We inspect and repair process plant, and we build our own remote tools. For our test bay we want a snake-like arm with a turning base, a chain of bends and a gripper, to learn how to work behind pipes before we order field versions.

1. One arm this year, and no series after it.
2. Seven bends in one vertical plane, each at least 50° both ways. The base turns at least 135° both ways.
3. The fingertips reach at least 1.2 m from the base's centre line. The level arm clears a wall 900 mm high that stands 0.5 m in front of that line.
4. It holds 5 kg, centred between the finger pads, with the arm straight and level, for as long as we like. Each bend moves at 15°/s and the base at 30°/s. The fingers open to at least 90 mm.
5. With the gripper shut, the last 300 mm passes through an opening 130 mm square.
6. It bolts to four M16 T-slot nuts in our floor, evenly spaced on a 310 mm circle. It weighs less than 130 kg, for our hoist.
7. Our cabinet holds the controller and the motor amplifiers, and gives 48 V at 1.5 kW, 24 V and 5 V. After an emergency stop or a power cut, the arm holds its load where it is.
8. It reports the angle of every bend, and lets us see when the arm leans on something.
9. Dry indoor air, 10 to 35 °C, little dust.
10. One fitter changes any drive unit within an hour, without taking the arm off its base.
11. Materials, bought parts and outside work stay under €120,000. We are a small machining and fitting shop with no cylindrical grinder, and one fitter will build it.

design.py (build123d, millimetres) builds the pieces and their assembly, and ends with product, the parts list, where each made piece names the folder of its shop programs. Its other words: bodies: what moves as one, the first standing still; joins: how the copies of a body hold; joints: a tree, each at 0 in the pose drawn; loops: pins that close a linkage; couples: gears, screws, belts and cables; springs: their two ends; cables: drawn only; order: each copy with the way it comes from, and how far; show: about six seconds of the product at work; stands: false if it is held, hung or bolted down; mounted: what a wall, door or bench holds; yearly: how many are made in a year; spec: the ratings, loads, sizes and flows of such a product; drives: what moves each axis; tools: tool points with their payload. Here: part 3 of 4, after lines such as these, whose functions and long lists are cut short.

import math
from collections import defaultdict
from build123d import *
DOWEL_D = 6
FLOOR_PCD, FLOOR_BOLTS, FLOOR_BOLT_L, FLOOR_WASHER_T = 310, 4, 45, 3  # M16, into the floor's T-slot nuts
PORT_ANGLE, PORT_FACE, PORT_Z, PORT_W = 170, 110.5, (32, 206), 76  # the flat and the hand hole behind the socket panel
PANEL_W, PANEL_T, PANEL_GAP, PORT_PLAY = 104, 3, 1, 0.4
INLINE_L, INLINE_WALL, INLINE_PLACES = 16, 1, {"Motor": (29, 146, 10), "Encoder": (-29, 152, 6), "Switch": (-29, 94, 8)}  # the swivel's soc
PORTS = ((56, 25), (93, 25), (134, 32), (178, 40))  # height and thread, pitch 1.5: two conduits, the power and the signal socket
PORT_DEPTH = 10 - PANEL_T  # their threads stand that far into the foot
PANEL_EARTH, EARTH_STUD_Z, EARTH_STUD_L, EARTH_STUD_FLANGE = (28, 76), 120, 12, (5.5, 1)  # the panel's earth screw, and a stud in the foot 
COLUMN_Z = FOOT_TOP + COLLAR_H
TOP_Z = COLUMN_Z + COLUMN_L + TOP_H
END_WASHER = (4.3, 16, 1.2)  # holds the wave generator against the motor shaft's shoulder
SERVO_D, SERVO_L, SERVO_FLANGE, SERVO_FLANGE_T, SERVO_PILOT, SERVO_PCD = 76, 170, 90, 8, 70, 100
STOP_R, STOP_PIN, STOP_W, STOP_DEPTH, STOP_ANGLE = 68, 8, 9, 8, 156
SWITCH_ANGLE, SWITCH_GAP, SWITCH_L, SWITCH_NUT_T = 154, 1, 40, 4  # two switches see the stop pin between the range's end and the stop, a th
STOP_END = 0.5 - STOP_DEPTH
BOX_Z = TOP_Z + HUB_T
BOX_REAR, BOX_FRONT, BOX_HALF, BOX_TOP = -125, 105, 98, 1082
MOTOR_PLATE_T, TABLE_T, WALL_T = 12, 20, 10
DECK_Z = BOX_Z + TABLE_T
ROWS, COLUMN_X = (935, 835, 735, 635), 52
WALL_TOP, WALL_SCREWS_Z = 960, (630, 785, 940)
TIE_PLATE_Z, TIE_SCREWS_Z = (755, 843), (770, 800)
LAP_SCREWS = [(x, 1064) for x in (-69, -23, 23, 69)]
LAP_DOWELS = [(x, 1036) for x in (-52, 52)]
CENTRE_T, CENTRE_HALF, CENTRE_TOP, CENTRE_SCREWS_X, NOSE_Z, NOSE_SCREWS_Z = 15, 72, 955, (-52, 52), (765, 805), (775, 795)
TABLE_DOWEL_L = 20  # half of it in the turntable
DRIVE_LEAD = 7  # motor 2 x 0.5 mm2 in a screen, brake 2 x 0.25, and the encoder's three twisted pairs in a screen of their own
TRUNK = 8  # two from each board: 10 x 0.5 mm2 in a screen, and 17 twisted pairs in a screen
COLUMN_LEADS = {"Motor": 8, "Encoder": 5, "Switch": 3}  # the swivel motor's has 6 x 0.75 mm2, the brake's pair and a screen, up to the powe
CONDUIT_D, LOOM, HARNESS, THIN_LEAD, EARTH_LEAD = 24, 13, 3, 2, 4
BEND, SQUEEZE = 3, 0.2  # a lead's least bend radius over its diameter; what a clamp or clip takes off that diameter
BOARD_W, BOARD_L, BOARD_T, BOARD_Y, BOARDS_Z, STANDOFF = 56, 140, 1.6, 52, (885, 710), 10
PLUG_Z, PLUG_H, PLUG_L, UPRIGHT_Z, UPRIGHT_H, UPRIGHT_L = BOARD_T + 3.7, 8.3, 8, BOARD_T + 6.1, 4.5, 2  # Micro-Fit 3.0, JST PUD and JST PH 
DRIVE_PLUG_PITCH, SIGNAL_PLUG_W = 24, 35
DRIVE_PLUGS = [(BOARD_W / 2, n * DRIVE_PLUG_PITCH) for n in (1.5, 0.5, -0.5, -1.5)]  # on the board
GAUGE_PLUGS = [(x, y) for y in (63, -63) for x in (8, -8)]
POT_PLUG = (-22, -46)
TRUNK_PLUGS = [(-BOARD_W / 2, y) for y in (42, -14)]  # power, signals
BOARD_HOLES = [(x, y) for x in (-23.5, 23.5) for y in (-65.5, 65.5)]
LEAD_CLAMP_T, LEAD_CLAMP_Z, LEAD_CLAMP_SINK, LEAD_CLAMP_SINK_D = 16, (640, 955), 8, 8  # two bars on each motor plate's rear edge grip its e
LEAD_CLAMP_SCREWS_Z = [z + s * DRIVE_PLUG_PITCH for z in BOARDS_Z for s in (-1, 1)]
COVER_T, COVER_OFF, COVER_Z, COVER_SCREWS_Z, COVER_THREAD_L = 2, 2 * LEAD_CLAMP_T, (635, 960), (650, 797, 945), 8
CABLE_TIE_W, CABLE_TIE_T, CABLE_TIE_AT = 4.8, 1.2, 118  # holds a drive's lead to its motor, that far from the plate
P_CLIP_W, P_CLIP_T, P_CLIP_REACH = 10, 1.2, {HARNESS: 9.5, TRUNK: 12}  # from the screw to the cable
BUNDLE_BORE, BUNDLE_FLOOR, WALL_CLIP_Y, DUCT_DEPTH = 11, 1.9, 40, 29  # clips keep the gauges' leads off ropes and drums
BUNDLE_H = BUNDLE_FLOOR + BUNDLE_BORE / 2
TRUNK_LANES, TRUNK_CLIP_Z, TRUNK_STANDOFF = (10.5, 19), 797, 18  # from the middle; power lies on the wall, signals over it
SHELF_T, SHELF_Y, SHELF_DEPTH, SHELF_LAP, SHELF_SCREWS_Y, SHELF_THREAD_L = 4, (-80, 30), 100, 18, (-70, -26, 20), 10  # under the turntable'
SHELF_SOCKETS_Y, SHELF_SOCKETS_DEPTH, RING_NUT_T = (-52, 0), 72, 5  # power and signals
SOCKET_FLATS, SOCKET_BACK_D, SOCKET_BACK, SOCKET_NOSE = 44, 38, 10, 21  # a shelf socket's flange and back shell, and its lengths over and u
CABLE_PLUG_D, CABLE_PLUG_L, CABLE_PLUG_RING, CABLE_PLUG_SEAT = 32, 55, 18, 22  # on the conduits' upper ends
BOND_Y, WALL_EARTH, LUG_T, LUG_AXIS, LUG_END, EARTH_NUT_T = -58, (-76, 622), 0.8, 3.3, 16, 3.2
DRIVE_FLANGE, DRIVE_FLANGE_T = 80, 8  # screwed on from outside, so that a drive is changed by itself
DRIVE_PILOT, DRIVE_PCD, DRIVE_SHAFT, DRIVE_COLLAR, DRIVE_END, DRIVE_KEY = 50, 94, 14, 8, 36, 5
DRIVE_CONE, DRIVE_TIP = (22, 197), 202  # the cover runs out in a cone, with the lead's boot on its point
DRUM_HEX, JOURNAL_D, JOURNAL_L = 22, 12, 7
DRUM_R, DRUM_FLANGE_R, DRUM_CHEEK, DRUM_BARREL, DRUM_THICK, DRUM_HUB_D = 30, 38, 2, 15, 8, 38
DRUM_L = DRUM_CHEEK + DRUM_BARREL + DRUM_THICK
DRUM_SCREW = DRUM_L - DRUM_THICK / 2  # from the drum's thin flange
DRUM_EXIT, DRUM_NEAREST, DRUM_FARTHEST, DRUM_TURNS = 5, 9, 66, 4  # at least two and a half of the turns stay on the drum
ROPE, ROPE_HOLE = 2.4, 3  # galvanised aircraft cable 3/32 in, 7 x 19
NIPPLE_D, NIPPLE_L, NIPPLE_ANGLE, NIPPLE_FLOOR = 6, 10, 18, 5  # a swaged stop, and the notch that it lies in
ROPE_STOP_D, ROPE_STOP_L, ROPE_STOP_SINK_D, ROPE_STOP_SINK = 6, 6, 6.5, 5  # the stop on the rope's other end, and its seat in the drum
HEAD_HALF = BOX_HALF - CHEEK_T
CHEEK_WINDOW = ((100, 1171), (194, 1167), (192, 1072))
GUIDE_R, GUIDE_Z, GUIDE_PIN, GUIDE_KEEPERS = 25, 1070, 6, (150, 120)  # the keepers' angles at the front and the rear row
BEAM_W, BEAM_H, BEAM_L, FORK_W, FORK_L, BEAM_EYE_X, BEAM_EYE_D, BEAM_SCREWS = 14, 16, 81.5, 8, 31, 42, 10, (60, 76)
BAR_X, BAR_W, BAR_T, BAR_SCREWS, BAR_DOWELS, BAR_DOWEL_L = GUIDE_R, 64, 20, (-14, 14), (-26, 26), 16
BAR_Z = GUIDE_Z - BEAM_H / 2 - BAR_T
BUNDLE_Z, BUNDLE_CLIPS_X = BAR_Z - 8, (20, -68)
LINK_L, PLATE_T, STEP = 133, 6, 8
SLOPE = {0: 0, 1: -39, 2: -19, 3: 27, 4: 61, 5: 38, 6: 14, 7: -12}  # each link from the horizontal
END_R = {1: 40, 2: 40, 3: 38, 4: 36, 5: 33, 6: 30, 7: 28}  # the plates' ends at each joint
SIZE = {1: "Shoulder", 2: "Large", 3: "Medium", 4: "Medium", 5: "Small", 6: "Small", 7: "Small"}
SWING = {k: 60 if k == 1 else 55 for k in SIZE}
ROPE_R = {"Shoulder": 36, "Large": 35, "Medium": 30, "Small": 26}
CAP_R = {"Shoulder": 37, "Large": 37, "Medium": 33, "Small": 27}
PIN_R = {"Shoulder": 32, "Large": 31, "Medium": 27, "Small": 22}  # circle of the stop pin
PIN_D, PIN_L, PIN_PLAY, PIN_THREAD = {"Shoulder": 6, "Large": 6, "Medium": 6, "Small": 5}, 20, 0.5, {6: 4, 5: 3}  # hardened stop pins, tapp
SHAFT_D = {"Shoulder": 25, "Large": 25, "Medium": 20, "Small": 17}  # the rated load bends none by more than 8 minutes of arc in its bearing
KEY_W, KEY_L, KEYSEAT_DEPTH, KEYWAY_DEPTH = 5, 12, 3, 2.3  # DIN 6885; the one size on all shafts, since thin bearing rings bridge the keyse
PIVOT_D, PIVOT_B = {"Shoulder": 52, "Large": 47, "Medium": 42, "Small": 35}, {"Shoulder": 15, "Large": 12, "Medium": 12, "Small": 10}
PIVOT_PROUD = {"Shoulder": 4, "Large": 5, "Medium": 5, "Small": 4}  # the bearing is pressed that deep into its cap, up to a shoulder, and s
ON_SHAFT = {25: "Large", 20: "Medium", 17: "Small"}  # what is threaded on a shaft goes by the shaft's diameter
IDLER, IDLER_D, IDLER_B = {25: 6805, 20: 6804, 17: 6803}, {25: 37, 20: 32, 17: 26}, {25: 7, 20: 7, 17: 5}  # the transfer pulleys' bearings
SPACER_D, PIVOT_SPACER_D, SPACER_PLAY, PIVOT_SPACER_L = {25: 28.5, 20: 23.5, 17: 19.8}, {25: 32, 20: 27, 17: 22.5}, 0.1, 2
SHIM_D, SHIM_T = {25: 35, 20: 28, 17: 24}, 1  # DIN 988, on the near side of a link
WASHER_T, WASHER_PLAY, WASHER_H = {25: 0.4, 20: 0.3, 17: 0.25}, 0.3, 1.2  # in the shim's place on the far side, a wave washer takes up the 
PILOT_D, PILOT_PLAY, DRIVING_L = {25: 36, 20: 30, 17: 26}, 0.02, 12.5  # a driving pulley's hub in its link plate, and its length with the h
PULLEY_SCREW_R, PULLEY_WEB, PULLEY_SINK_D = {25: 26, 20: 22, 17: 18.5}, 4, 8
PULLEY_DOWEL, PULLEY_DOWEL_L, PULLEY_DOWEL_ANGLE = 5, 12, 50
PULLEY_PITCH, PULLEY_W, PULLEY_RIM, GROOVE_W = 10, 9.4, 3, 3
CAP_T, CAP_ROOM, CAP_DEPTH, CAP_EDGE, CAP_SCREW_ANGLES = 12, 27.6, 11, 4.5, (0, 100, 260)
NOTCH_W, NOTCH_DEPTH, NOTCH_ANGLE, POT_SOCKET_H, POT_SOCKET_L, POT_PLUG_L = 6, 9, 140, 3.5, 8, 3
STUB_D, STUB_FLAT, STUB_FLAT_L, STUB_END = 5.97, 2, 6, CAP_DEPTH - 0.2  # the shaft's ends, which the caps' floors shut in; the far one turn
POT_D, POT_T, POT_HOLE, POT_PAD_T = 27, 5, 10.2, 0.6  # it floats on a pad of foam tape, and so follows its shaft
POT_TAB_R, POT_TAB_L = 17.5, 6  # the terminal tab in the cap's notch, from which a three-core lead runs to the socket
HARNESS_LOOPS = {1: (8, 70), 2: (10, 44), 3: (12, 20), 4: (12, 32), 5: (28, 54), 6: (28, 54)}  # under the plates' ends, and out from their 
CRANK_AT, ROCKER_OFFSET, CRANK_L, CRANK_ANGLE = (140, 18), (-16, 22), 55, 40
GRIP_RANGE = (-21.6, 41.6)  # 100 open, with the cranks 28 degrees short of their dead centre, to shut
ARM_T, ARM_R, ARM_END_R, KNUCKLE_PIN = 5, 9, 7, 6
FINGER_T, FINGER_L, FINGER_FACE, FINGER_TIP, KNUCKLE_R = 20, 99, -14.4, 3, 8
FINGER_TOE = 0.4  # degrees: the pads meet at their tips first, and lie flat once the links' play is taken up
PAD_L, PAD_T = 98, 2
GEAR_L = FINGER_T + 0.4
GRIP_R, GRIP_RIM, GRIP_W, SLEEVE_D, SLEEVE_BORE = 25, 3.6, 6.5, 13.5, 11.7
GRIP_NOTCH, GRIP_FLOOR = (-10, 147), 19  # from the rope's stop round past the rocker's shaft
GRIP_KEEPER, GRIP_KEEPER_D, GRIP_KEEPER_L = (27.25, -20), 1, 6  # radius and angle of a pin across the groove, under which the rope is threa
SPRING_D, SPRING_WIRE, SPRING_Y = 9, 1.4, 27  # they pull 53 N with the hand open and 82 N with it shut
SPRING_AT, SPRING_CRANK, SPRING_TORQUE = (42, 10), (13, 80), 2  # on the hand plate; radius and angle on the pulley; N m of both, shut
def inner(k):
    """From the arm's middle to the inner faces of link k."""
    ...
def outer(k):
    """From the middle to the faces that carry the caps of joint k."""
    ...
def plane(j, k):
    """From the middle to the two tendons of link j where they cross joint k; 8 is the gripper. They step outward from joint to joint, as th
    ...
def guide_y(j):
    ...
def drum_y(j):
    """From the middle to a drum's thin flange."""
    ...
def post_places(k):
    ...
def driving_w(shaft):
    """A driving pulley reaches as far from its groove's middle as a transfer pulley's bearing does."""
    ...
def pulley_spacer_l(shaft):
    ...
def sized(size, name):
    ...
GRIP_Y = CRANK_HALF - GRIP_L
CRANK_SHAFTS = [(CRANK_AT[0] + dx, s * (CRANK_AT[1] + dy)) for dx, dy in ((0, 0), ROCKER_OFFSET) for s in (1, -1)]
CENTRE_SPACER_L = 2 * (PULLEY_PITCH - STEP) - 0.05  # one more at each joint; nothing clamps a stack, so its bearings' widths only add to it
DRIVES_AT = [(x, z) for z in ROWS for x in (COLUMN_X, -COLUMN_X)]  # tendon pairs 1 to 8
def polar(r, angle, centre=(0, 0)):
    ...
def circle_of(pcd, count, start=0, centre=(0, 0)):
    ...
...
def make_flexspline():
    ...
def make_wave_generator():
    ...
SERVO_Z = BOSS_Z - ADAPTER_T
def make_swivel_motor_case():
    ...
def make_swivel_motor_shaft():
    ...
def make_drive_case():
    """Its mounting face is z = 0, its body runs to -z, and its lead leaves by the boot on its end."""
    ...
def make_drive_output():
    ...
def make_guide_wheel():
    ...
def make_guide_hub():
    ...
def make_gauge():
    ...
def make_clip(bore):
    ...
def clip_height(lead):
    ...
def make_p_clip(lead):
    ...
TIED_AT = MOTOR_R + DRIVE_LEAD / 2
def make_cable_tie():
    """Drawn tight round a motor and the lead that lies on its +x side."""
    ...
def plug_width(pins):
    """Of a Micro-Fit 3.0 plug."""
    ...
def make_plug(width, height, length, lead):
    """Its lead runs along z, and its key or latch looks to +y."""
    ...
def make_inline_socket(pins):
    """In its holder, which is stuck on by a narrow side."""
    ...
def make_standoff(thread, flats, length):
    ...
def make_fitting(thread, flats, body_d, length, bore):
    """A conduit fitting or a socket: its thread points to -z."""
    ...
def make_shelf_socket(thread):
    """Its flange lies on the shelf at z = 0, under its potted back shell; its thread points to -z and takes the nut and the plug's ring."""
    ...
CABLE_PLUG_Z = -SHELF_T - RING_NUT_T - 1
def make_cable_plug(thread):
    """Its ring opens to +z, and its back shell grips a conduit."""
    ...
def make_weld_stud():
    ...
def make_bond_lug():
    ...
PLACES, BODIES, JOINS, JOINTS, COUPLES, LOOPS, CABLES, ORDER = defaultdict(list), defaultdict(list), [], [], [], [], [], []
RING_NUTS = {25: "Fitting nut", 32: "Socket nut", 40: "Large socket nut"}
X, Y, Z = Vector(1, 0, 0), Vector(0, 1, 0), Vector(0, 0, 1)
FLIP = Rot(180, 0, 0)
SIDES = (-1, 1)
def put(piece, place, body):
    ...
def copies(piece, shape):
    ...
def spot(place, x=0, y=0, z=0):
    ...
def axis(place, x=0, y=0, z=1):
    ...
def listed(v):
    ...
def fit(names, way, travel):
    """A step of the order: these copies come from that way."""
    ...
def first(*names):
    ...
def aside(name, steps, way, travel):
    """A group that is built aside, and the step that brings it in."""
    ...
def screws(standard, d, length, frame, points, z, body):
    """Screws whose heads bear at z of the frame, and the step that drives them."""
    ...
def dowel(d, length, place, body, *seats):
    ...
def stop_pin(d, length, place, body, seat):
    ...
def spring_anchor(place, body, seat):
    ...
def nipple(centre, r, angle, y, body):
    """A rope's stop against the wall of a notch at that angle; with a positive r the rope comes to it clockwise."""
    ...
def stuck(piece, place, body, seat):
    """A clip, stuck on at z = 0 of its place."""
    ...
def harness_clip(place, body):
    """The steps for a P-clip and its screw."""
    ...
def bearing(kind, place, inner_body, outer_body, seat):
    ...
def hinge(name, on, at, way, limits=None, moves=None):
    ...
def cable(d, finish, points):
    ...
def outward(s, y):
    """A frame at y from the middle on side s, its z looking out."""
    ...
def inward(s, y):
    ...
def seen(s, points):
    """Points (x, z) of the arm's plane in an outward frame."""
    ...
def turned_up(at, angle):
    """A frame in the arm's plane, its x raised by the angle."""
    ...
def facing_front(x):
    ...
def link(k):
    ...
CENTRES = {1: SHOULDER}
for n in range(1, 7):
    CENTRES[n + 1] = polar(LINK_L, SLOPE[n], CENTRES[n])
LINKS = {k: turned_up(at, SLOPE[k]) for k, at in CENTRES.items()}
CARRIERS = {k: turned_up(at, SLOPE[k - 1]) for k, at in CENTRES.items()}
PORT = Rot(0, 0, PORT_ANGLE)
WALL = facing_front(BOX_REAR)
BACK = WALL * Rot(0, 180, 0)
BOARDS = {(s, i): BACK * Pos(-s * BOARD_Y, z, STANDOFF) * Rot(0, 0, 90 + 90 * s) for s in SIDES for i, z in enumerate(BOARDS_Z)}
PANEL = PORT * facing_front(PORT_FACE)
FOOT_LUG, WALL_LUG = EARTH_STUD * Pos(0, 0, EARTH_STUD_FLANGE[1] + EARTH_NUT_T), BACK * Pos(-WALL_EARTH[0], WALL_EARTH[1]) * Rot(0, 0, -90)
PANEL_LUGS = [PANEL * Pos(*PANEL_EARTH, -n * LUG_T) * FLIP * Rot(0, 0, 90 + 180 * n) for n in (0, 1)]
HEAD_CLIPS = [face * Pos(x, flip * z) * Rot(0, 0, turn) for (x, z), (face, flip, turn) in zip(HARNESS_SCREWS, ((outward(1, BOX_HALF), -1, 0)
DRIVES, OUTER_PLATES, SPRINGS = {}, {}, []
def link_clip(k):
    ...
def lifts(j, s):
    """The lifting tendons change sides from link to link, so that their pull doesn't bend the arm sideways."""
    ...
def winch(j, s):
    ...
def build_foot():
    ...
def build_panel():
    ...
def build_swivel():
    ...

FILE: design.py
def build_side(s, centre_plate):
    """One side of the box: the drum shafts go into the centre plate, the motor plate over their ends and on to its dowels, and then the drives, one by one.
    Gives the steps for the centre plate's bearings, for the side, and for the ropes' stops."""
    plate, face = put("Far motor plate" if s > 0 else "Motor plate", outward(s, BOX_HALF), "turret"), outward(s, BOX_HALF + MOTOR_PLATE_T)
    supports, spindles, drives, stops = [], [], [], []
    for j, (x, z) in enumerate(DRIVES_AT, 1):
        at, body = turned_up((x, z), 0 if x > 0 else 180), winch(j, s)
        mount, seat = Pos(x, 0, z) * inward(s, BOX_HALF + MOTOR_PLATE_T), at * outward(s, drum_y(j))
        DRIVES[j, s] = [put("Tendon drive case", mount, "turret"), put("Tendon drive output", at * inward(s, BOX_HALF + MOTOR_PLATE_T), body)]
        spindle = [first(put("Drum shaft", at * outward(s, CENTRE_T / 2), body)), fit(put("Drum", seat, body), s * Y, 100),
                   screws("ISO4026", 5, 8, seat * Location((0, 0, DRUM_SCREW), (-90, 0, 0)), [(0, 0)], DRUM_HEX / 2 + 8, body) | {"travel": 30}]
        spindles += aside(f"spindle {j}{s:+}", spindle, s * Y, 15)
        drives += [fit(DRIVES[j, s], s * Y, 45), screws("ISO4762", 5, 16, mount * FLIP, circle_of(DRIVE_PCD, 4, 45), DRIVE_FLANGE_T, "turret")]
        stop = put("Rope stop", seat * Pos(ROPE_HOLE_R, 0, DRUM_L - ROPE_STOP_SINK), body)
        stops.append({"put": [stop], "path": [listed(axis(seat, 0, 0, ROPE_STOP_SINK + 0.5)), listed(axis(seat, 40, 0, 0))]})
        supports.append(fit(bearing("Drum", at * outward(s, CENTRE_T / 2 - SUPPORT_B), body, "turret", centre_plate), s * Y, 12))
        hinge(body, "turret", (x, s * guide_y(j), z), -Y)
    return supports, [*spindles, fit(plate, s * Y, 20), screws("ISO4762", 6, 25, face, seen(s, TABLE_SCREWS), 0, "turret"), *drives], stops


def edge_plug(piece, board, at):
    way = math.copysign(1, at[0])
    place = board * Plane((at[0] + 0.1 * way, at[1], PLUG_Z), x_dir=(0, way, 0), z_dir=(way, 0, 0)).location
    return fit(put(piece, place, "turret"), axis(place), 8)


def build_box():
    """Gives the steps that anchor the ropes in the drums, which follow the arm."""
    table, centre = put("Turntable", Pos(0, 0, BOX_Z), "turret"), put("Centre plate", Pos(0, CENTRE_T / 2, 0) * Rot(90, 0, 0), "turret")
    (near_supports, near, near_stops), (far_supports, far, far_stops) = [build_side(s, centre) for s in SIDES]
    table_dowel = lambda place: dowel(DOWEL_D, TABLE_DOWEL_L, place * Pos(0, 0, -TABLE_DOWEL_L / 2), "turret", table)
    steps = [first(table), fit(stop_pin(STOP_PIN, 30, Pos(-STOP_R, 0, TOP_Z + STOP_END), "turret", table), -Z, 25), fit([table_dowel(Pos(x, y, DECK_Z)) for x, y in TABLE_FOOT_DOWELS], Z, 15),
             *[fit([table_dowel(outward(s, BOX_HALF) * Pos(x, y)) for x, y in seen(s, TABLE_DOWELS)], s * Y, 15) for s in SIDES],
             *aside("centre plate", [first(centre), *near_supports, *far_supports], Z, 20), screws("ISO4762", 6, 25, Pos(0, 0, BOX_Z) * FLIP, TABLE_FOOT_SCREWS, -FOOT_SINK, "turret")]
    ORDER.extend([*aside("table", steps, Z, 25), screws("ISO4762", 5, 35, Pos(), HUB_SCREWS, DECK_Z - TABLE_SINK, "turret"), *near, *far])
    return near_stops + far_stops


def close_box():
    """Tie plate and rear wall go in once the ropes are on; then the leads are plugged in from behind and clamped, the cover goes on, and the conduits are plugged in."""
    wall = put("Rear wall", WALL, "turret")
    steps = [first(wall), fit([put("Standoff", BACK * Pos(x, y), "turret") for x, y in STANDOFFS_AT], -X, 10)]
    for board in BOARDS.values():
        steps += [fit(put("Winch board", board, "turret"), -X, 10), screws("ISO4762", 3, 6, board, BOARD_HOLES, BOARD_T, "turret")]
    steps += [stuck("Bundle clip", Pos(BOX_REAR + WALL_T / 2, s * WALL_CLIP_Y, WALL_TOP), "turret", wall) for s in SIDES]
    ORDER.extend([*aside("rear wall", steps, -X, 40), screws("ISO4762", 6, 25, BACK, [(0, z) for z in NOSE_SCREWS_Z], 0, "turret"), fit(put("Tie plate", facing_front(BOX_FRONT - WALL_T), "turret"), X, 20)])
    ORDER.extend(screws("ISO4762", 5, 25, outward(s, BOX_HALF + MOTOR_PLATE_T), seen(s, WALL_SCREWS + TIE_SCREWS), 0, "turret") for s in SIDES)
    shelf, plugs = [first(put("Socket shelf", Pos(0, 0, BOX_Z - SHELF_T), "turret"))], []
    for ((x, y), size), name in zip(SHELF_SOCKETS, ("Power", "Signal")):
        place = Pos(x, y, BOX_Z)
        shelf += [fit(put(f"{name} shelf socket", place, "turret"), Z, 25), fit(put(RING_NUTS[size], place * Pos(0, 0, -SHELF_T - RING_NUT_T) * Rot(0, 0, 30), "turret"), -Z, 20)]
        plugs.append(fit(put(f"{name} conduit plug", place * Pos(0, 0, CABLE_PLUG_Z), "turret"), -Z, 15))
    ORDER.extend([*aside("socket shelf", shelf, -X, 25), screws("ISO4762", 5, 12, Pos(0, 0, BOX_Z) * FLIP, [(x, -y) for x, y in SHELF_SCREWS], SHELF_T, "turret")])
    for board in BOARDS.values():
        ORDER.extend([*map(edge_plug, ("Power plug", "Signal plug"), (board, board), TRUNK_PLUGS), *[edge_plug("Drive plug", board, at) for at in DRIVE_PLUGS],
                      fit([put("Gauge plug", board * Pos(x, y, UPRIGHT_Z), "turret") for x, y in GAUGE_PLUGS], -X, 10)])
    ORDER.append(fit(put("Harness plug", BOARDS[1, 0] * Pos(*POT_PLUG, UPRIGHT_Z) * Rot(0, 0, 90), "turret"), -X, 10))
    for x, z in TRUNK_CLIP_SCREWS:
        low = BACK * Pos(x, z) * Rot(0, 0, math.copysign(90, x))
        high = low * Pos(0, 0, 2 * P_CLIP_T + TRUNK_STANDOFF)
        ORDER.extend([fit(put("Trunk clip", low, "turret"), -X, 15), fit(put("Clip standoff", low * Pos(0, 0, 2 * P_CLIP_T), "turret"), -X, 12),
                      fit(put("Trunk clip", high, "turret"), -X, 15), screws("ISO7380", 4, 8, high, [(0, 0)], 2 * P_CLIP_T, "turret")])
    for place in (WALL_LUG, *[Pos(x, BOND_Y, z) * Rot(0, 0, -90) for x, z in ((BOX_REAR + WALL_T / 2, WALL_TOP), (BOX_FRONT - WALL_T / 2, TIE_PLATE_Z[1]))]):
        ORDER.extend([fit(put("Bond lug", place, "turret"), axis(place), 10), screws("ISO4762", 4, 10, place, [(0, 0)], LUG_T, "turret")])
    for s in SIDES:
        middle = s * (BOX_HALF + MOTOR_PLATE_T / 2)
        for way in (1, -1):
            half = Plane((BOX_REAR - LEAD_CLAMP_T, middle, 0), x_dir=Z, z_dir=way * Y).location * Pos(0, 0, -MOTOR_PLATE_T / 2)
            ORDER.append(fit(put("Lead clamp", half, "turret"), -X, 20))
        ORDER.append(screws("ISO4762", 4, 35, BACK, [(-middle, z) for z in LEAD_CLAMP_SCREWS_Z], COVER_OFF - LEAD_CLAMP_SINK, "turret"))
    ORDER.extend([fit(put("Board cover", BACK * Pos(0, 0, COVER_OFF), "turret"), -X, 25), screws("ISO7380", 4, 8, BACK, COVER_SCREWS, COVER_OFF + COVER_T, "turret"), *plugs])

def build_head(arm):
    """The cheeks go on the finished arm from both sides, and the whole is lowered between the motor plates."""
    bar = put("Cross bar", Pos(BAR_X, 0, BAR_Z), "turret")
    beams = [first(bar), *[fit([dowel(DOWEL_D, BAR_DOWEL_L, outward(s, HEAD_HALF - BAR_DOWEL_L / 2) * Pos(x, y), "turret", bar) for x, y in seen(s, CHEEK_BAR_DOWELS)], s * Y, 12) for s in SIDES]]
    for j in range(1, 9):
        for s in SIDES:
            frame, body = Pos(guide_x(j), s * guide_y(j), GUIDE_Z) * Rot(0, 0, 180 * (j % 2)), f"guide {j}{s:+}"
            beam, wheel = put("Tension beam", frame, "turret"), frame * Rot(90, 0, 0) * Pos(0, 0, 0.75 - FORK_W / 2)
            gauge = put("Strain gauge", frame * Pos(BEAM_EYE_X, 0, -BEAM_H / 2), "turret")
            JOINS.append([gauge, beam, "glue"])
            sensor = [first(beam), fit(gauge, -Z, 5), fit([put("Guide pulley hub", wheel, "turret"), put("Guide pulley wheel", wheel, body)], Z, 40),
                      fit(dowel(GUIDE_PIN, BEAM_W, frame * Rot(90, 0, 0) * Pos(0, 0, -BEAM_W / 2), "turret", beam), Y, 16)]
            beams += [*aside(f"sensor {j}{s:+}", sensor, Z, 60), screws("ISO4762", 5, 30, frame, [(x, 0) for x in BEAM_SCREWS], BEAM_H / 2, "turret")]
            hinge(body, "turret", frame.position, -Y)
    cheeks = []
    for s, piece in zip(SIDES, ("Near cheek", "Far cheek")):
        OUTER_PLATES[1, s] = put(piece, outward(s, HEAD_HALF), "turret")
        clips = [stuck("Bundle clip", inward(s, HEAD_HALF) * Pos(x, s * BUNDLE_Z), "turret", OUTER_PLATES[1, s]) for x in BUNDLE_CLIPS_X]
        if s > 0:
            clips += [step for place in HEAD_CLIPS for step in harness_clip(place, "turret")]
        cheeks.append(aside(piece, [first(OUTER_PLATES[1, s]), joint_stop(1, s), *clips], s * Y, 30))
    bar_screws = [screws("ISO10642", 6, 25, outward(s, BOX_HALF), seen(s, CHEEK_BAR_SCREWS), 0, "turret") for s in SIDES]
    keepers = [put("Guide keeper", Pos(x, 0, z) * inward(-1, keeper_length(HEAD_HALF) / 2), "turret") for x, z in CHEEK_KEEPERS]
    steps = [*arm, *cheeks[0], *aside("cross bar", beams, Y, 20), bar_screws[0], fit(keepers, Y, 10), *cheeks[1], bar_screws[1], *close_joint(1), fit(put("Top plate", turned_up(TOP_PLATE_AT, TOP_SLOPE), "turret"), Z, 30)]
    steps += [screws("ISO10642", 4, 20, outward(s, BOX_HALF), seen(s, CHEEK_TOP_SCREWS), 0, "turret") for s in SIDES]
    ORDER.extend(aside("head and arm", steps, Z, 100))
    for s in SIDES:
        face = outward(s, BOX_HALF + MOTOR_PLATE_T)
        ORDER.extend([fit([dowel(DOWEL_D, 20, face * Pos(x, y, -20), "turret", OUTER_PLATES[1, s]) for x, y in seen(s, LAP_DOWELS)], s * Y, 25), screws("ISO7380", 6, 20, face, seen(s, LAP_SCREWS), 0, "turret")])


def pivot_seat(k):
    """From the middle to the inner face of a pivot bearing."""
    return outer(k) + PIVOT_PROUD[SIZE[k]] - PIVOT_B[SIZE[k]]


def joint_stop(k, s):
    """Pressed through the outer plate, it reaches into the arc slot of the inner one."""
    size = SIZE[k]
    return fit(stop_pin(PIN_D[size], PIN_L, CARRIERS[k] * outward(s, inner(k) + PIN_PLAY) * Pos(-PIN_R[size], 0), link(k - 1), OUTER_PLATES[k, s]), s * Y, 25)


def close_joint(k):
    """The caps of joint k go on last, each with its pivot bearing pressed home in it; the far one also holds the potentiometer and its socket."""
    size, body, steps = SIZE[k], link(k - 1), []
    for s in SIDES:
        face = CARRIERS[k] * outward(s, outer(k))
        cap, notch, depth = put(f"{size} joint cap", face, body), face * Rot(0, 0, NOTCH_ANGLE), CAP_DEPTH - POT_PAD_T - POT_T
        cartridge, plug = [first(cap)], []
        if s > 0:
            pad, rotor = put("Potentiometer pad", face * Pos(0, 0, depth + POT_T), body), LINKS[k] * outward(s, outer(k) + depth)
            pot = put("Potentiometer housing", notch * Pos(0, 0, depth), body), put("Potentiometer rotor", rotor, link(k)), put("Potentiometer spring", rotor, link(k))
            mouth = notch * Plane((CAP_R[size], 0, NOTCH_DEPTH - POT_SOCKET_H / 2), x_dir=-Y, z_dir=X).location
            socket = put("Potentiometer socket", mouth * Pos(0, 0, -POT_SOCKET_L), body)
            JOINS.extend([[pad, cap, "glue"], [pot[0], pad, "glue"], [socket, cap, "glue"]])
            cartridge += [fit(pad, -Y, 12), fit(pot, -Y, 12), fit(socket, -Y, 12)]
            plug = [fit(put("Potentiometer plug", mouth * Pos(0, 0, 0.1), body), axis(mouth), 5)]
        cartridge.append(fit(bearing(sized(size, "Pivot"), LINKS[k] * outward(s, pivot_seat(k)), link(k), body, cap), -s * Y, 10))
        steps += [*aside(f"cap {k}{s:+}", cartridge, s * Y, 25), *plug, screws("ISO10642", 3, 16, face, cap_screws(k), CAP_T, body)]
    return steps


def build_cheek_of_link(k, s):
    """A link plate with its driving pulley, the key bonded in that, and the next joint's stop pin."""
    size, body, face, back = SIZE[k], link(k), LINKS[k] * outward(s, inner(k)), LINKS[k] * inward(s, inner(k))
    shaft = SHAFT_D[size]
    plate = OUTER_PLATES[k + 1, s] = put("Hand plate" if k == 7 else f"Link plate {k}", face, body)
    pulley = put(f"{size} driving pulley", back, body)
    key = put("Shaft key", back * Pos(shaft / 2 - KEYSEAT_DEPTH + KEY_W / 2, 0, driving_w(shaft) - (DRIVING_L + KEY_L) / 2), body)
    JOINS.append([key, pulley, "glue"])
    steps = [first(plate), fit(dowel(PULLEY_DOWEL, PULLEY_DOWEL_L, face * Pos(*pulley_dowel(size), PLATE_T - PULLEY_DOWEL_L), body, plate), -s * Y, 10),
             fit(pulley, -s * Y, 15), screws("ISO4762", 4, 10, back, pulley_screws(size), PULLEY_WEB, body), fit(key, -s * Y, 15)]
    if k < 7:
        return steps + [joint_stop(k + 1, s)]
    bushes = [put("Crank bush", face * Pos(x, y) * FLIP, body) for x, y in CRANK_SHAFTS]
    JOINS.extend([bush, plate, "press"] for bush in bushes)
    return steps + [fit(bushes, -s * Y, 10), spring_anchor(face * Pos(*SPRING_AT, SPRING_Y - inner(k)) * FLIP, body, plate)]


def build_stack(k):
    """The transfer pulleys of joint k, threaded on its shaft from the far end, with spacers between the bearings."""
    steps, shaft = [], SHAFT_D[SIZE[k]]
    half = IDLER_B[shaft] / 2

    def spacer(piece, y):
        steps.append(fit(put(sized(ON_SHAFT[shaft], piece), LINKS[k] * outward(1, y), link(k)), Y, outer(k) + STUB_END + 2 - y))

    spacer("Pulley spacer", driving_w(shaft) - inner(k))
    for y, j, s in sorted((s * plane(j, k), j, s) for j in range(k + 1, 9) for s in SIDES):
        frame, body = LINKS[k] * outward(1, y), f"idler {k}.{j}{s:+}"
        pulley = put(f"{SIZE[k]} transfer pulley", frame * Pos(0, 0, -PULLEY_W / 2), body)
        rings = bearing(sized(ON_SHAFT[shaft], "Pulley"), frame * Pos(0, 0, -half), link(k), body, pulley)
        steps += aside(body, [first(pulley), fit(rings, Y, 10)], Y, outer(k) + STUB_END + PULLEY_W - y)
        spacer("Pulley spacer", y + half)
        if (j, s) == (8, -1):
            for n in range(k - 1):
                spacer("Centre spacer", y + half + pulley_spacer_l(shaft) + n * CENTRE_SPACER_L)
        hinge(body, link(k), frame.position, -Y)
    return steps


def build_finger(s):
    """The upper (s = 1) or lower finger on its geared crank and its rocker. Each crank has one of the gripper's two tendons and a spring against it.
    Both tendons close the hand; one runs over the joints and one under them, so that the grip puts no torque on the arm."""
    name = "upper" if s > 0 else "lower"
    bodies, shafts = (f"{name} crank", f"{name} rocker"), (CRANK_SHAFTS[s < 0], CRANK_SHAFTS[2 + (s < 0)])
    frames = [LINKS[7] * turned_up(at, s * CRANK_ANGLE) for at in shafts]
    knuckle = LINKS[7] * turned_up(polar(CRANK_L, s * CRANK_ANGLE, shafts[0]), 0) * Rot(90 * s, 0, 0)
    face = knuckle * Pos(FINGER_L, FINGER_FACE) * Rot(0, 0, -FINGER_TOE)
    finger, pad = put("Finger", knuckle * Pos(0, 0, -FINGER_T / 2), f"{name} finger"), put("Finger pad", face * Pos(-PAD_L / 2, 0) * Rot(90, 0, 0), f"{name} finger")
    JOINS.append([pad, finger, "glue"])
    steps, outside = [first(finger), fit(pad, axis(knuckle, 0, -1, 0), 10)], []
    for body, frame in zip(bodies, frames):
        across, driven = frame * Rot(90, 0, 0), body == bodies[0]
        arms, shaft = [put("Finger arm", frame * outward(t, GEAR_L / 2), body) for t in SIDES], put("Crank shaft", across, body)
        middle = put("Finger gear", across * Rot(0, 0, -GEAR_HEX_TURN), body) if driven else put("Rocker sleeve", across * Pos(0, 0, -GEAR_L / 2), body)
        JOINS.extend([seated, shaft, "glue"] for seated in arms + [middle] * driven)
        steps += [fit(arms[0], -Y, 10), fit(middle, Y, 30), fit(arms[1], Y, 10), fit(dowel(KNUCKLE_PIN, 30, across * Pos(CRANK_L, 0, -15), body, *arms), Y, 35), fit(shaft, Y, 80)]
        for t in SIDES:
            place = frame * outward(t, GEAR_L / 2 + ARM_T)
            if driven and t == -s:
                shim, pulley = put("Grip shim", place, body), put("Grip pulley", frame * outward(t, GRIP_Y), body)
                keeper = dowel(GRIP_KEEPER_D, GRIP_KEEPER_L, frame * outward(t, GRIP_Y + (GRIP_W - GRIP_KEEPER_L) / 2) * Pos(*polar(*GRIP_KEEPER)), body)
                JOINS.extend([[pulley, shaft, "glue"], [keeper, pulley, "glue"]])
                anchor = spring_anchor(frame * outward(t, SPRING_Y) * Pos(*polar(*SPRING_CRANK)), body, pulley)
                outside += [fit(shim, t * Y, 30), *aside(f"grip pulley {t:+}", [first(pulley), fit(keeper, t * Y, 10), anchor], t * Y, 30)]
            else:
                outside.append(fit(put("Crank sleeve", place, body), t * Y, 30))
    ends = [spot(LINKS[7], x, -s * SPRING_Y, s * z) for x, z in SPRING_ENDS]
    spring = put("Grip spring", Plane(ends[0], x_dir=Y.cross(ends[1] - ends[0]), z_dir=ends[1] - ends[0]).location, link(7))
    SPRINGS.append({"copy": spring, "from": [link(7), listed(ends[0])], "to": [bodies[0], listed(ends[1])]})
    hinge("grip" if s < 0 else bodies[0], link(7), frames[0].position, -Y, GRIP_RANGE if s < 0 else None, bodies[0])
    hinge(bodies[1], link(7), frames[1].position, -Y)
    hinge(f"{name} finger", bodies[0], knuckle.position, -Y)
    LOOPS.append({"between": [f"{name} finger", bodies[1]], "at": listed(spot(frames[1], CRANK_L)), "axis": listed(-Y)})
    return aside(f"{name} finger", steps + outside, axis(LINKS[7], 0, 0, s), 60), fit(spring, Y, 12)


def build_link(k):
    """The arm is built lying on its near side, from the hand to the root: each link's plates go on over the ends of the shaft before."""
    body, frame = link(k), LINKS[k]
    bend = SLOPE[k] - SLOPE[k - 1]
    hinge(f"pitch {k}", link(k - 1), frame.position, -Y, (-SWING[k] - bend, SWING[k] - bend), body)
    post_screws = [screws("ISO10642", 4, 12, frame * outward(s, inner(k)), post_places(k), PLATE_T, body) for s in SIDES]
    near = build_cheek_of_link(k, -1)
    steps = [*(near if k == 7 else aside(f"near side {k}", near, -Y, 30)),
             fit([put(f"Post {k}", frame * inward(-1, inner(k)) * Pos(x, y), body) for x, y in post_places(k)], Y, 10), post_screws[0],
             fit(put(f"Joint shaft {k}", frame * outward(1, 0), body), Y, 40), *build_stack(k),
             fit([put(f"Rope keeper {k}", frame * inward(-1, keeper_length(inner(k)) / 2) * Pos(x, y), body) for x, y in keeper_places(k)], Y, 10)]
    if k == 7:
        (upper, near_spring), (lower, far_spring) = build_finger(1), build_finger(-1)
        steps += [near_spring, *aside("fingers", [upper[0], first("@upper finger"), *lower], Y, 45), far_spring]
        COUPLES.append({"follows": "upper crank", "drive": "grip", "ratio": -1, "between": ["Finger gear-1", "Finger gear-2"]})
    steps += [*aside(f"far side {k}", build_cheek_of_link(k, 1), Y, 40), post_screws[1]]
    rings, hub_end = ON_SHAFT[SHAFT_D[SIZE[k]]], pivot_seat(k) - PIVOT_SPACER_L - SHIM_T
    steps += [fit(put(sized(rings, "Pivot shim"), frame * outward(-1, hub_end), body), -Y, 35),
              fit(put(sized(rings, "Wave washer"), frame * outward(1, hub_end + (SHIM_T - WASHER_H) / 2), body), Y, 35),
              *[fit(put(sized(rings, "Pivot spacer"), frame * outward(s, hub_end + SHIM_T), body), s * Y, 35) for s in SIDES]]
    if k < 7:
        steps += [*close_joint(k + 1), *harness_clip(link_clip(k), body)]
    return steps


# ---------------------------------------------------------------- tendons
def wrap(centre, r, start, end, y0, y1, body0, body1):
    """Rope round a pulley from one heading to another; a positive r runs clockwise as seen from the near side."""
    count = max(math.ceil(abs(end - start) / 50), 1)
    points = []
    for i in range(count + 1):
        way = start + (end - start) * i / count
        (x, z), (dx, dz) = polar(r, way + 90, centre), polar(1, way)
        points.append((body0 if 2 * i < count else body1, (x, y0 + (y1 - y0) * i / count, z), (dx, 0, dz)))
    return points


def lay_tendon(j, s):
    """Gives the step that seats its stop. Its plain end is threaded from the link back through the drum and gets its second stop there, so a rope is changed with the arm whole."""
    hand, at, body, y = 1 if lifts(j, s) else -1, DRIVES_AT[j - 1], winch(j, s), s * guide_y(j)
    drum_r, flange = -math.copysign(DRUM_R, at[0]), drum_y(j) + DRUM_CHEEK + DRUM_BARREL
    turn = -math.copysign(1, drum_r)
    points = [(body, (at[0] + turn * ROPE_HOLE_R, s * (flange + dy), at[1]), -s * Y) for dy in (DRUM_THICK - ROPE_STOP_SINK + ROPE_STOP_L, 2)]
    points += wrap(at, drum_r, 90 + 10 * turn, 90 + 360 * DRUM_TURNS * turn, s * (flange - ROPE / 2), s * (flange - ROPE / 2 - DRUM_TURNS * ROPE), body, body)
    points[-1] = ("turret", *points[-1][1:])
    wheels = [((guide_x(j), GUIDE_Z), GUIDE_R)] + [(CENTRES[k], hand * ROPE_R[SIZE[k]]) for k in range(1, min(j, 7) + 1)]
    if j == 8:
        crank = spot(LINKS[7], CRANK_AT[0], 0, -hand * CRANK_AT[1])
        wheels.append(((crank.X, crank.Z), hand * GRIP_R))
        end_body, joint = ("lower crank", "grip") if hand > 0 else ("upper crank", "upper crank")
        angle, y_end = SLOPE[7] - hand * (CRANK_ANGLE + GRIP_NOTCH[0]), s * (GRIP_Y + GRIP_W / 2)
    else:
        end_body, joint, angle, y_end = link(j), f"pitch {j}", SLOPE[j] + hand * NIPPLE_ANGLE, s * plane(j, j)
    ways = [heading(*a, *b) for a, b in zip(wheels, wheels[1:])]
    points += wrap(*wheels[0], 90, ways[0], y, y, "turret", "turret")
    for k in range(1, j):
        points += wrap(*wheels[k], ways[k - 1], ways[k] - 360 * hand, s * (plane(j, k) - ROPE / 2), s * (plane(j, k) + ROPE / 2), link(k - 1), link(k))
    centre, r = wheels[j]
    last = wrap(centre, r, ways[-1], angle - 90 * hand, y_end, y_end, end_body, end_body)
    end = (end_body, Vector(last[-1][1]) + Vector(last[-1][2]) * NIPPLE_L / 2, last[-1][2])
    cable(ROPE, "zinc steel", points + [(link(j - 1), *last[0][1:])] + last[1:] + [end])
    COUPLES.append({"follows": body, "drive": joint, "ratio": round(r / drum_r, 4), "cable": True})
    stop = nipple(centre, r, angle, y_end, end_body)
    if j > 6:
        return fit(stop, axis(turned_up(centre, angle), 1, 0, 0), 6)
    return {"put": [stop], "path": [listed(axis(turned_up(centre, angle), 6, 0, 0)), listed(axis(LINKS[j], 24, 0, 0)), listed(s * 40 * Y)]}


# ---------------------------------------------------------------- wiring
def routed(corners, d, body="turret"):
    """The way of a lead of that diameter: straight runs between these corners, each rounded to its least radius."""
    corners, radius = [Vector(corner) for corner in corners], BEND * d
    ways = [(b - a).normalized() for a, b in zip(corners, corners[1:])]
    points = [(corners[0], ways[0])]
    for corner, before, after in zip(corners[1:], ways, ways[1:]):
        half = math.radians(before.get_angle(after)) / 2
        crown = [(corner + (after - before).normalized() * (radius / math.cos(half) - radius), before + after)] if half > 0.4 else []
        points += [(corner - before * radius * math.tan(half), before), *crown, (corner + after * radius * math.tan(half), after)]
    points.append((corners[-1], ways[-1]))
    return [(body, at, way) for n, (at, way) in enumerate(points) if not n or (at - points[n - 1][0]).length > 0.1]


def behind(depth, y, z):
    """A point behind the rear wall."""
    return Vector(BOX_REAR - depth, y, z)


def in_foot(y, z, depth):
    """A point behind the socket panel."""
    return spot(PANEL, y, z, -depth)


def lug_end(lug, beyond=0):
    return spot(lug, LUG_END + beyond, 0, LUG_AXIS)


def board_of(j, s):
    """The board that serves tendon pair j on side s, and the pair's place on it, from the top on the near side and from the bottom on the far one."""
    return BOARDS[s, (j - 1) // 4], (j - 1) % 4 if s < 0 else 3 - (j - 1) % 4


def lay_drive_lead(j, s):
    """From the drive's end in a loop back on to its motor, where it is tied; then between the rows to the rear, and through the clamp into its plug. Gives the step for the tie."""
    (x, z), (board, n), face = DRIVES_AT[j - 1], board_of(j, s), BOX_HALF + MOTOR_PLATE_T
    plug, tip, tied, radius = spot(board, *DRIVE_PLUGS[n], PLUG_Z), face + DRIVE_TIP, face + CABLE_TIE_AT, BEND * DRIVE_LEAD
    lane, level, rear = face + (26 if x > 0 else 36), z + (ROWS[0] - ROWS[1]) / 2, BOX_REAR - LEAD_CLAMP_T
    corners = [(x, tip, z), (x, tip + radius + 1, z), (x, tip + radius + 1, z + 2 * radius + 1), (x, tip - 20, z + 2 * radius + 1), (x, tied + 15, z + TIED_AT), (x, tied - 15, z + TIED_AT),
               (x, lane, level), (BOX_REAR + 25, lane, level), (rear, lane, plug.Z), (rear, BOX_HALF, plug.Z)]
    cable(DRIVE_LEAD, "black rubber", routed([(p[0], s * p[1], p[2]) for p in corners], DRIVE_LEAD) + [("turret", plug + s * along * Y, -s * Y) for along in (PLUG_L, 0)])
    tie = put("Cable tie", turned_up((x, z), 90) * outward(s, tied - CABLE_TIE_W / 2), "turret")
    JOINS.append([tie, DRIVES[j, s][0], "tie"])
    return {"put": [tie], "in_place": "tied"}


def along_cheek(s, clips_x, dy, dz):
    """Rearward through these clips on a cheek's inner face, outside the outermost rope."""
    return [("turret", (x + dx, s * (HEAD_HALF - BUNDLE_H + dy), BUNDLE_Z + dz), -X) for x in clips_x for dx in (4, -4)]


def over_wall(s, dy, dz, plug, d):
    """From the last clip on a cheek to the one on the rear wall's top, down under the cover, and into an upright plug."""
    y, z, depth = s * (WALL_CLIP_Y + dy), WALL_TOP + BUNDLE_H + dz, DUCT_DEPTH + dz / 3
    between = ("turret", (BOX_REAR + 32, s * (HEAD_HALF - 28 + dy), (BUNDLE_Z + WALL_TOP) / 2 + dz), (-0.3, -0.6 * s, -1))
    return [between, *routed([behind(-WALL_T, y, z), behind(depth, y, z), behind(depth, plug.Y, plug.Z), plug + X * UPRIGHT_L], d)]


def lay_gauge_lead(j, s):
    """Down from the beam, out to the cheek, and back over the rear wall in a bundle of eight."""
    x, y, (board, n) = guide_x(j) + (-BEAM_EYE_X if j % 2 else BEAM_EYE_X), s * guide_y(j), board_of(j, s)
    dy, dz = polar(3.4, 45 * j)
    gauge, lane = (x, y, GUIDE_Z - BEAM_H / 2 - 0.8), s * (HEAD_HALF - BUNDLE_H + dy)
    if j > 1:
        way = routed([gauge, (x, y, BUNDLE_Z + dz), (x, lane, BUNDLE_Z + dz), (x - 10, lane, BUNDLE_Z + dz)], THIN_LEAD)
    else:
        way = [("turret", gauge, -Z), ("turret", (x, y, BAR_Z + 4), -Z)]
    way += along_cheek(s, [at for at in BUNDLE_CLIPS_X if at < x], dy, dz)
    cable(THIN_LEAD, "grey plastic", way + over_wall(s, dy, dz, spot(board, *GAUGE_PLUGS[n], UPRIGHT_Z + UPRIGHT_L), THIN_LEAD))


def lay_sensor_harness():
    """One harness along the far plates, gripped by a clip on each, with a loop under each joint and a branch with a plug for each potentiometer."""
    def held(place, dx=0):
        return spot(place, dx, P_CLIP_REACH[HARNESS], clip_height(HARNESS))

    def through(place, body, along=(P_CLIP_W / 2, -P_CLIP_W / 2)):
        return [(body, held(place, dx), axis(place, -1, 0, 0)) for dx in along]

    def along_notch(k, *radii):
        notch = CARRIERS[k] * outward(1, outer(k) + NOTCH_DEPTH - POT_SOCKET_H / 2) * Rot(0, 0, NOTCH_ANGLE)
        return [(link(k - 1), spot(notch, r), axis(notch, 1, 0, 0)) for r in radii]

    way, clips = [], {0: HEAD_CLIPS[0]} | {k: link_clip(k) for k in range(1, 7)}
    for k in range(6, 0, -1):
        loop = turned_up(CENTRES[k], (SLOPE[k] + SLOPE[k - 1]) / 2)
        way += [*through(clips[k], link(k)), (link(k), spot(loop, -4, outer(k) + HARNESS_LOOPS[k][1], -END_R[k] - HARNESS_LOOPS[k][0]), axis(loop, -1, 0, 0))]
    for k in SIZE:
        rim = CAP_R[SIZE[k]]
        cable(THIN_LEAD, "black rubber", along_notch(k, POT_TAB_R, rim - POT_SOCKET_L))
        cable(THIN_LEAD, "black rubber", along_notch(k, rim, rim + POT_PLUG_L) + through(clips[k - 1], link(k - 1), [P_CLIP_W / 2]))
    (out, down, under), plug = [held(place) for place in HEAD_CLIPS], spot(BOARDS[1, 0], *POT_PLUG, UPRIGHT_Z + UPRIGHT_L)
    window = [held(HEAD_CLIPS[0], P_CLIP_W / 2), (CHEEK_WINDOW[2][0] - 6, out.Y, out.Z), (down.X + 22, down.Y, out.Z), (down.X, down.Y, out.Z), (down.X, down.Y, under.Z), under - P_CLIP_W * X]
    cable(HARNESS, "black rubber", way + routed(window, HARNESS) + along_cheek(1, BUNDLE_CLIPS_X, 0, 0) + over_wall(1, 0, 0, plug, HARNESS))


def lay_trunk(n):
    """The four boards' trunks to socket n of the shelf (0: power, 1: signals), its conduit, and the loom from that to the panel's socket."""
    ((x, y), _), (z, _), (socket_z, _) = SHELF_SOCKETS[n], PORTS[n], PORTS[2 + n]
    layer, top, radius = clip_height(TRUNK) + n * (2 * P_CLIP_T + TRUNK_STANDOFF), BOX_Z + SOCKET_BACK, BEND * TRUNK
    for (s, i), board in BOARDS.items():
        # Each bends across the middle into an inner lane; those from above give way to the outer lanes below their clips
        plug, lane, last, row = spot(board, *TRUNK_PLUGS[n], PLUG_Z), -s * TRUNK_LANES[0], -s * TRUNK_LANES[1 - i], -s * (TRUNK + 1) * (1.5 - i)
        aside_lane = [] if i else [behind(layer, lane, TRUNK_CLIP_Z - 8), behind(layer, last, TRUNK_CLIP_Z - 34)]
        foot, mitre = behind(SHELF_SOCKETS_DEPTH, y + row, top), 0 if n else 0.4 * row
        corners = [plug, (plug.X, lane, plug.Z), behind(layer, lane, plug.Z - radius - 4), *aside_lane, behind(layer, last, top + 57 - mitre), foot + (22 - mitre) * Z, foot]
        cable(TRUNK, "black rubber", routed(corners, TRUNK))
    mouth, port, inwards, face = BOX_Z + CABLE_PLUG_Z - CABLE_PLUG_L, lambda r, height: spot(PORT, r, 0, height), -axis(PANEL), PORT_FACE + PANEL_T
    slack = [((-185, -62 + 40 * n, 270), (0, 0.1, -1)), ((-225 + 10 * n, 20, 95 + 45 * n), (-0.6, 0.7, -0.5)), ((-368, 215, 20 + 40 * n), (-0.5, 0.85, 0)),
             ((-322, 330, 30 + 40 * n), (1, 0.2, 0.1)), ((-232, 260, z + 5), (0, -1, 0.1)), ((-232, 120, z), (0, -1, 0)), (port(face + 45, z), inwards), (port(face + 10, z), inwards)]
    cable(CONDUIT_D, "black rubber", [("turret", (x, y, mouth + CABLE_PLUG_SEAT), -Z), ("turret", (x, y, mouth - 10), -Z), *[("base", at, way) for at, way in slack]])
    side, depth = ((-9, 50), (14, 80))[n]  # the two loops pass each other
    cable(LOOM, "black rubber", routed([in_foot(0, z, -PANEL_T - 10), in_foot(side, z - 2, depth), in_foot(side, socket_z + 2, depth), in_foot(0, socket_z, PORT_DEPTH)], LOOM, "base"))


def lay_column_leads():
    """The swivel's leads hang in the foot with slack enough to be plugged in outside it; tails of the same cable lead on from their sockets to the panel's."""
    for name, (y, z, pins) in INLINE_PLACES.items():
        d, depth, port = COLUMN_LEADS[name], plug_width(pins) / 2 + INLINE_WALL, PORTS[2 if name == "Motor" else 3][0]
        radius, rising = BEND * d, depth + 5 * d + 8
        if name == "Switch":
            starts = [[(a, b, TOP_Z + STOP_END - SWITCH_GAP - SWITCH_L), (a, b, COLUMN_Z + 30), (a / 2, b / 2, COLUMN_Z - 10), (a / 2, b / 2, 24)] for a, b in SWITCHES]
        else:
            starts = [[in_foot(math.copysign(12, y), height, PORT_FACE) for height in (TOP_Z + SERVO_Z - SERVO_L, 30)]]
        for start in starts:
            low = Vector(start[-1]).Z
            cable(d, "black rubber", routed([*start, in_foot(y, low, rising), in_foot(y, z - PLUG_L - 7 * d, rising), in_foot(y, z - PLUG_L - 2 * d, depth), in_foot(y, z, depth)], d, "base"))
        top, entry = z + INLINE_L + radius + 1, math.copysign(11, y)
        loop = [in_foot(y, top, depth), in_foot(y if name == "Motor" else entry, top, depth + 2 * radius + 1), in_foot(entry, port - 3 * d * (name == "Switch"), depth + 2 * radius + 1)]
        cable(d, "black rubber", routed([in_foot(y, z + INLINE_L, depth), *loop, in_foot(entry, port - 3 * d * (name == "Switch"), PORT_DEPTH)], d, "base"))


def lay_earth_bond():
    """From the power socket's earth pins to the panel, and on to the stud in the foot; up the power conduit and from the shelf's socket to the rear wall; and across the anodised joints to the tie plate."""
    socket, shelf = PORTS[2][0] - 12, behind(SHELF_SOCKETS_DEPTH - 12, SHELF_SOCKETS_Y[0] - 9, BOX_Z + SOCKET_BACK)
    cable(EARTH_LEAD, "light grey plastic", routed([lug_end(PANEL_LUGS[1]), lug_end(PANEL_LUGS[1], 8), in_foot(16, socket - 14, 36), in_foot(4, socket + 10, 30), in_foot(4, socket, PORT_DEPTH)], EARTH_LEAD, "base"))
    cable(EARTH_LEAD, "light grey plastic", routed([lug_end(PANEL_LUGS[0]), lug_end(PANEL_LUGS[0], 12), in_foot(PANEL_EARTH[0] + 20, 14, 40), in_foot(60, 14, 130), lug_end(FOOT_LUG, 90) + 20 * axis(PANEL), lug_end(FOOT_LUG, 20), lug_end(FOOT_LUG)], EARTH_LEAD, "base"))
    cable(EARTH_LEAD, "light grey plastic", routed([shelf, shelf + 12 * Z, lug_end(WALL_LUG, 20), lug_end(WALL_LUG)], EARTH_LEAD))
    face, rear, front = -BOX_HALF - MOTOR_PLATE_T - 4, BOX_REAR + WALL_T / 2, BOX_FRONT - WALL_T / 2
    way = [((rear, BOND_Y - LUG_END, WALL_TOP + LUG_AXIS), -Y), ((rear - 12, -100, WALL_TOP + 12), (-0.3, -1, 0.6)), ((rear + 6, face, 992), (0.8, 0, 1)), ((-70, face, 1026), (1, 0, 0.15)), ((45, face, 1027), (1, 0, -0.15)),
           ((BOX_FRONT, face, 985), (0.6, 0.2, -1)), ((BOX_FRONT + 10, -90, 940), (0, 0.3, -1)), ((front + 2, -94, 865), (-0.1, -0.1, -1)), ((front, BOND_Y - LUG_END, TIE_PLATE_Z[1] + LUG_AXIS), Y)]
    cable(EARTH_LEAD, "light grey plastic", [("turret", at, w) for at, w in way])


build_foot()
build_swivel()
rope_stops = build_box()
build_head([step for n in reversed(SIZE) for step in build_link(n)])
for n in range(1, 9):
    for hand in SIDES:
        ORDER.extend([lay_tendon(n, hand), lay_drive_lead(n, hand)])
        lay_gauge_lead(n, hand)
ORDER.extend(rope_stops)
close_box()
build_panel()
lay_sensor_harness()
lay_trunk(0)
lay_trunk(1)
lay_column_leads()
lay_earth_bond()

if __name__ == "__main__":
    assembly = Compound(children=[
        *copies("Foot flange", make_foot_flange()),  # Foot flange
        *copies("Foot tube", make_foot_tube()),  # Foot tube

        *copies("Foot ring", make_foot_ring()),  # Foot ring
        *copies("Gusset", make_gusset()),  # Gusset
        *copies("Earth stud", make_weld_stud()),  # Earth stud
        *copies("Earth nut", make_nut(4, 7, EARTH_NUT_T)),  # Earth nut
        *copies("Floor washer", make_ring(17, 30, FLOOR_WASHER_T)),  # Floor washer
        *copies("Floor bolt", make_floor_bolt()),  # Floor bolt
        *copies("Socket panel", make_socket_panel()),  # Socket panel
        *copies("Button screw M5x10", make_screw("ISO7380", 5, 10)),  # Button screw M5x10
        *copies("Fitting nut", make_nut(25, 30, RING_NUT_T)),  # Fitting nut
        *copies("Socket nut", make_nut(32, 36, RING_NUT_T)),  # Socket nut
        *copies("Large socket nut", make_nut(40, 46, RING_NUT_T)),  # Large socket nut
        *copies("Motor socket", make_inline_socket(INLINE_PLACES["Motor"][2])),  # Motor socket
        *copies("Motor plug", make_plug(plug_width(INLINE_PLACES["Motor"][2]), PLUG_H, PLUG_L, COLUMN_LEADS["Motor"])),  # Motor plug
        *copies("Encoder socket", make_inline_socket(INLINE_PLACES["Encoder"][2])),  # Encoder socket
        *copies("Encoder plug", make_plug(plug_width(INLINE_PLACES["Encoder"][2]), PLUG_H, PLUG_L, 5)),  # Encoder plug
        *copies("Switch socket", make_inline_socket(INLINE_PLACES["Switch"][2])),  # Switch socket
        *copies("Switch plug", make_plug(plug_width(INLINE_PLACES["Switch"][2]), PLUG_H, PLUG_L, 3)),  # Switch plug
        *copies("Conduit fitting", make_fitting(25, 32, 31, 30, 20)),  # Conduit fitting
        *copies("Power socket", make_fitting(32, 35, 30, 22, 0)),  # Power socket
        *copies("Signal socket", make_fitting(40, 44, 38, 22, 0)),  # Signal socket
        *copies("Collar", make_collar()),  # Collar
        *copies("Cap screw M8x35", make_screw("ISO4762", 8, 35)),  # Cap screw M8x35
        *copies("Tie rod", make_tie_rod()),  # Tie rod
        *copies("Column", make_column()),  # Column
        *copies("Output hub", make_output_hub()),  # Output hub
        *copies("Swivel bearing inner ring", make_cross_ring(False)),  # Swivel bearing inner ring
        *copies("Swivel bearing outer ring", make_cross_ring(True)),  # Swivel bearing outer ring
        *copies("Flexspline", make_flexspline()),  # Flexspline
        *copies("Friction shim", make_friction_shim()),  # Friction shim
        *copies("Clamp ring", make_clamp_ring()),  # Clamp ring
        *copies("Cap screw M4x16", make_screw("ISO4762", 4, 16)),  # Cap screw M4x16
        *copies("Swivel motor case", make_swivel_motor_case()),  # Swivel motor case
        *copies("Swivel motor shaft", make_swivel_motor_shaft()),  # Swivel motor shaft
        *copies("Motor adapter", make_motor_adapter()),  # Motor adapter
        *copies("Cap screw M6x16", make_screw("ISO4762", 6, 16)),  # Cap screw M6x16
        *copies("Wave generator", make_wave_generator()),  # Wave generator
        *copies("End washer", make_ring(*END_WASHER)),  # End washer
        *copies("Cap screw M4x10", make_screw("ISO4762", 4, 10)),  # Cap screw M4x10
        *copies("Column cap", make_column_cap()),  # Column cap
        *copies("Cap screw M5x20", make_screw("ISO4762", 5, 20)),  # Cap screw M5x20
        *copies("Circular spline", make_circular_spline()),  # Circular spline
        *copies("Cap screw M4x20", make_screw("ISO4762", 4, 20)),  # Cap screw M4x20
        *copies("Cap screw M5x25", make_screw("ISO4762", 5, 25)),  # Cap screw M5x25
        *copies("Limit switch", make_dowel(8, SWITCH_L)),  # Limit switch
        *copies("Switch nut", make_nut(8, 13, SWITCH_NUT_T)),  # Switch nut
        *copies("Tie nut", make_nut(8, 13, 6.8)),  # Tie nut
        *copies("Turntable", make_turntable()),  # Turntable
        *copies("Centre plate", make_centre_plate()),  # Centre plate
        *copies("Motor plate", make_motor_plate()),  # Motor plate
        *copies("Far motor plate", make_far_motor_plate()),  # Far motor plate
        *copies("Bundle clip", make_clip(BUNDLE_BORE)),  # Bundle clip
        *copies("Tendon drive case", make_drive_case()),  # Tendon drive case
        *copies("Tendon drive output", make_drive_output()),  # Tendon drive output
        *copies("Drum shaft", make_drum_shaft()),  # Drum shaft
        *copies("Drum", make_drum()),  # Drum
        *copies("Rope nipple", make_dowel(NIPPLE_D, NIPPLE_L)),  # Rope nipple
        *copies("Set screw M5x8", make_screw("ISO4026", 5, 8)),  # Set screw M5x8
        *copies("Rope stop", make_dowel(ROPE_STOP_D, ROPE_STOP_L)),  # Rope stop
        *copies("Cap screw M5x16", make_screw("ISO4762", 5, 16)),  # Cap screw M5x16
        *copies("Drum bearing inner ring", make_inner_ring(JOURNAL_D, SUPPORT_D, SUPPORT_B)),  # Drum bearing inner ring
        *copies("Drum bearing outer ring", make_outer_ring(JOURNAL_D, SUPPORT_D, SUPPORT_B)),  # Drum bearing outer ring
        *copies("Cap screw M6x25", make_screw("ISO4762", 6, 25)),  # Cap screw M6x25
        *copies("Stop pin 8x30", make_dowel(8, 30)),  # Stop pin 8x30
        *copies("Cap screw M5x35", make_screw("ISO4762", 5, 35)),  # Cap screw M5x35
        *copies("Rear wall", make_rear_wall()),  # Rear wall
        *copies("Standoff", make_standoff(3, 5.5, STANDOFF)),  # Standoff
        *copies("Clip standoff", make_standoff(4, 7, TRUNK_STANDOFF)),  # Clip standoff
        *copies("Trunk clip", make_p_clip(TRUNK)),  # Trunk clip
        *copies("Cable tie", make_cable_tie()),  # Cable tie
        *copies("Lead clamp", make_lead_clamp()),  # Lead clamp
        *copies("Cap screw M4x35", make_screw("ISO4762", 4, 35)),  # Cap screw M4x35
        *copies("Board cover", make_board_cover()),  # Board cover
        *copies("Button screw M4x8", make_screw("ISO7380", 4, 8)),  # Button screw M4x8
        *copies("Winch board", make_winch_board()),  # Winch board
        *copies("Cap screw M3x6", make_screw("ISO4762", 3, 6)),  # Cap screw M3x6
        *copies("Gauge plug", make_plug(9.8, UPRIGHT_H, UPRIGHT_L, 2)),  # Gauge plug
        *copies("Power plug", make_plug(plug_width(12), PLUG_H, PLUG_L, TRUNK)),  # Power plug
        *copies("Signal plug", make_plug(SIGNAL_PLUG_W, PLUG_H, PLUG_L, TRUNK)),  # Signal plug
        *copies("Harness plug", make_plug(19.8, UPRIGHT_H, UPRIGHT_L, 3)),  # Harness plug
        *copies("Socket shelf", make_socket_shelf()),  # Socket shelf
        *copies("Cap screw M5x12", make_screw("ISO4762", 5, 12)),  # Cap screw M5x12
        *copies("Power shelf socket", make_shelf_socket(32)),  # Power shelf socket
        *copies("Signal shelf socket", make_shelf_socket(40)),  # Signal shelf socket
        *copies("Power conduit plug", make_cable_plug(32)),  # Power conduit plug
        *copies("Signal conduit plug", make_cable_plug(40)),  # Signal conduit plug
        *copies("Tie plate", make_tie_plate()),  # Tie plate
        *copies("Drive plug", make_plug(plug_width(12), PLUG_H, PLUG_L, DRIVE_LEAD)),  # Drive plug
        *copies("Bond lug", make_bond_lug()),  # Bond lug
        *copies("Cross bar", make_cross_bar()),  # Cross bar
        *copies("Dowel 6x16", make_dowel(6, 16)),  # Dowel 6x16
        *copies("Guide keeper", make_keeper(HEAD_HALF)),  # Guide keeper
        *copies("Tension beam", make_tension_beam()),  # Tension beam
        *copies("Strain gauge", make_gauge()),  # Strain gauge
        *copies("Guide pulley hub", make_guide_hub()),  # Guide pulley hub
        *copies("Guide pulley wheel", make_guide_wheel()),  # Guide pulley wheel
        *copies("Dowel 6x14", make_dowel(6, 14)),  # Dowel 6x14
        *copies("Cap screw M5x30", make_screw("ISO4762", 5, 30)),  # Cap screw M5x30
        *copies("Near cheek", make_near_cheek()),  # Near cheek
        *copies("Countersunk screw M6x25", make_screw("ISO10642", 6, 25)),  # Countersunk screw M6x25
        *copies("Far cheek", make_far_cheek()),  # Far cheek
        *copies("Harness clip", make_p_clip(HARNESS)),  # Harness clip
        *copies("Top plate", make_top_plate()),  # Top plate
        *copies("Countersunk screw M4x20", make_screw("ISO10642", 4, 20)),  # Countersunk screw M4x20
        *copies("Dowel 6x20", make_dowel(6, 20)),  # Dowel 6x20
        *copies("Button screw M6x20", make_screw("ISO7380", 6, 20)),  # Button screw M6x20
        *copies("Countersunk screw M4x12", make_screw("ISO10642", 4, 12)),  # Countersunk screw M4x12
        *copies("Link plate 1", make_link_plate(1)),  # Link plate 1
        *copies("Shoulder driving pulley", make_driving_pulley("Shoulder")),  # Shoulder driving pulley
        *copies("Dowel 5x12", make_dowel(PULLEY_DOWEL, PULLEY_DOWEL_L)),  # Dowel 5x12
        *copies("Post 1", make_post(1)),  # Post 1
        *copies("Rope keeper 1", make_keeper(inner(1))),  # Rope keeper 1
        *copies("Shoulder transfer pulley", make_transfer_pulley("Shoulder")),  # Shoulder transfer pulley
        *copies("Large pulley bearing inner ring", make_inner_ring(25, IDLER_D[25], IDLER_B[25])),  # Large pulley bearing inner ring
        *copies("Large pulley bearing outer ring", make_outer_ring(25, IDLER_D[25], IDLER_B[25])),  # Large pulley bearing outer ring
        *copies("Medium pulley bearing inner ring", make_inner_ring(20, IDLER_D[20], IDLER_B[20])),  # Medium pulley bearing inner ring
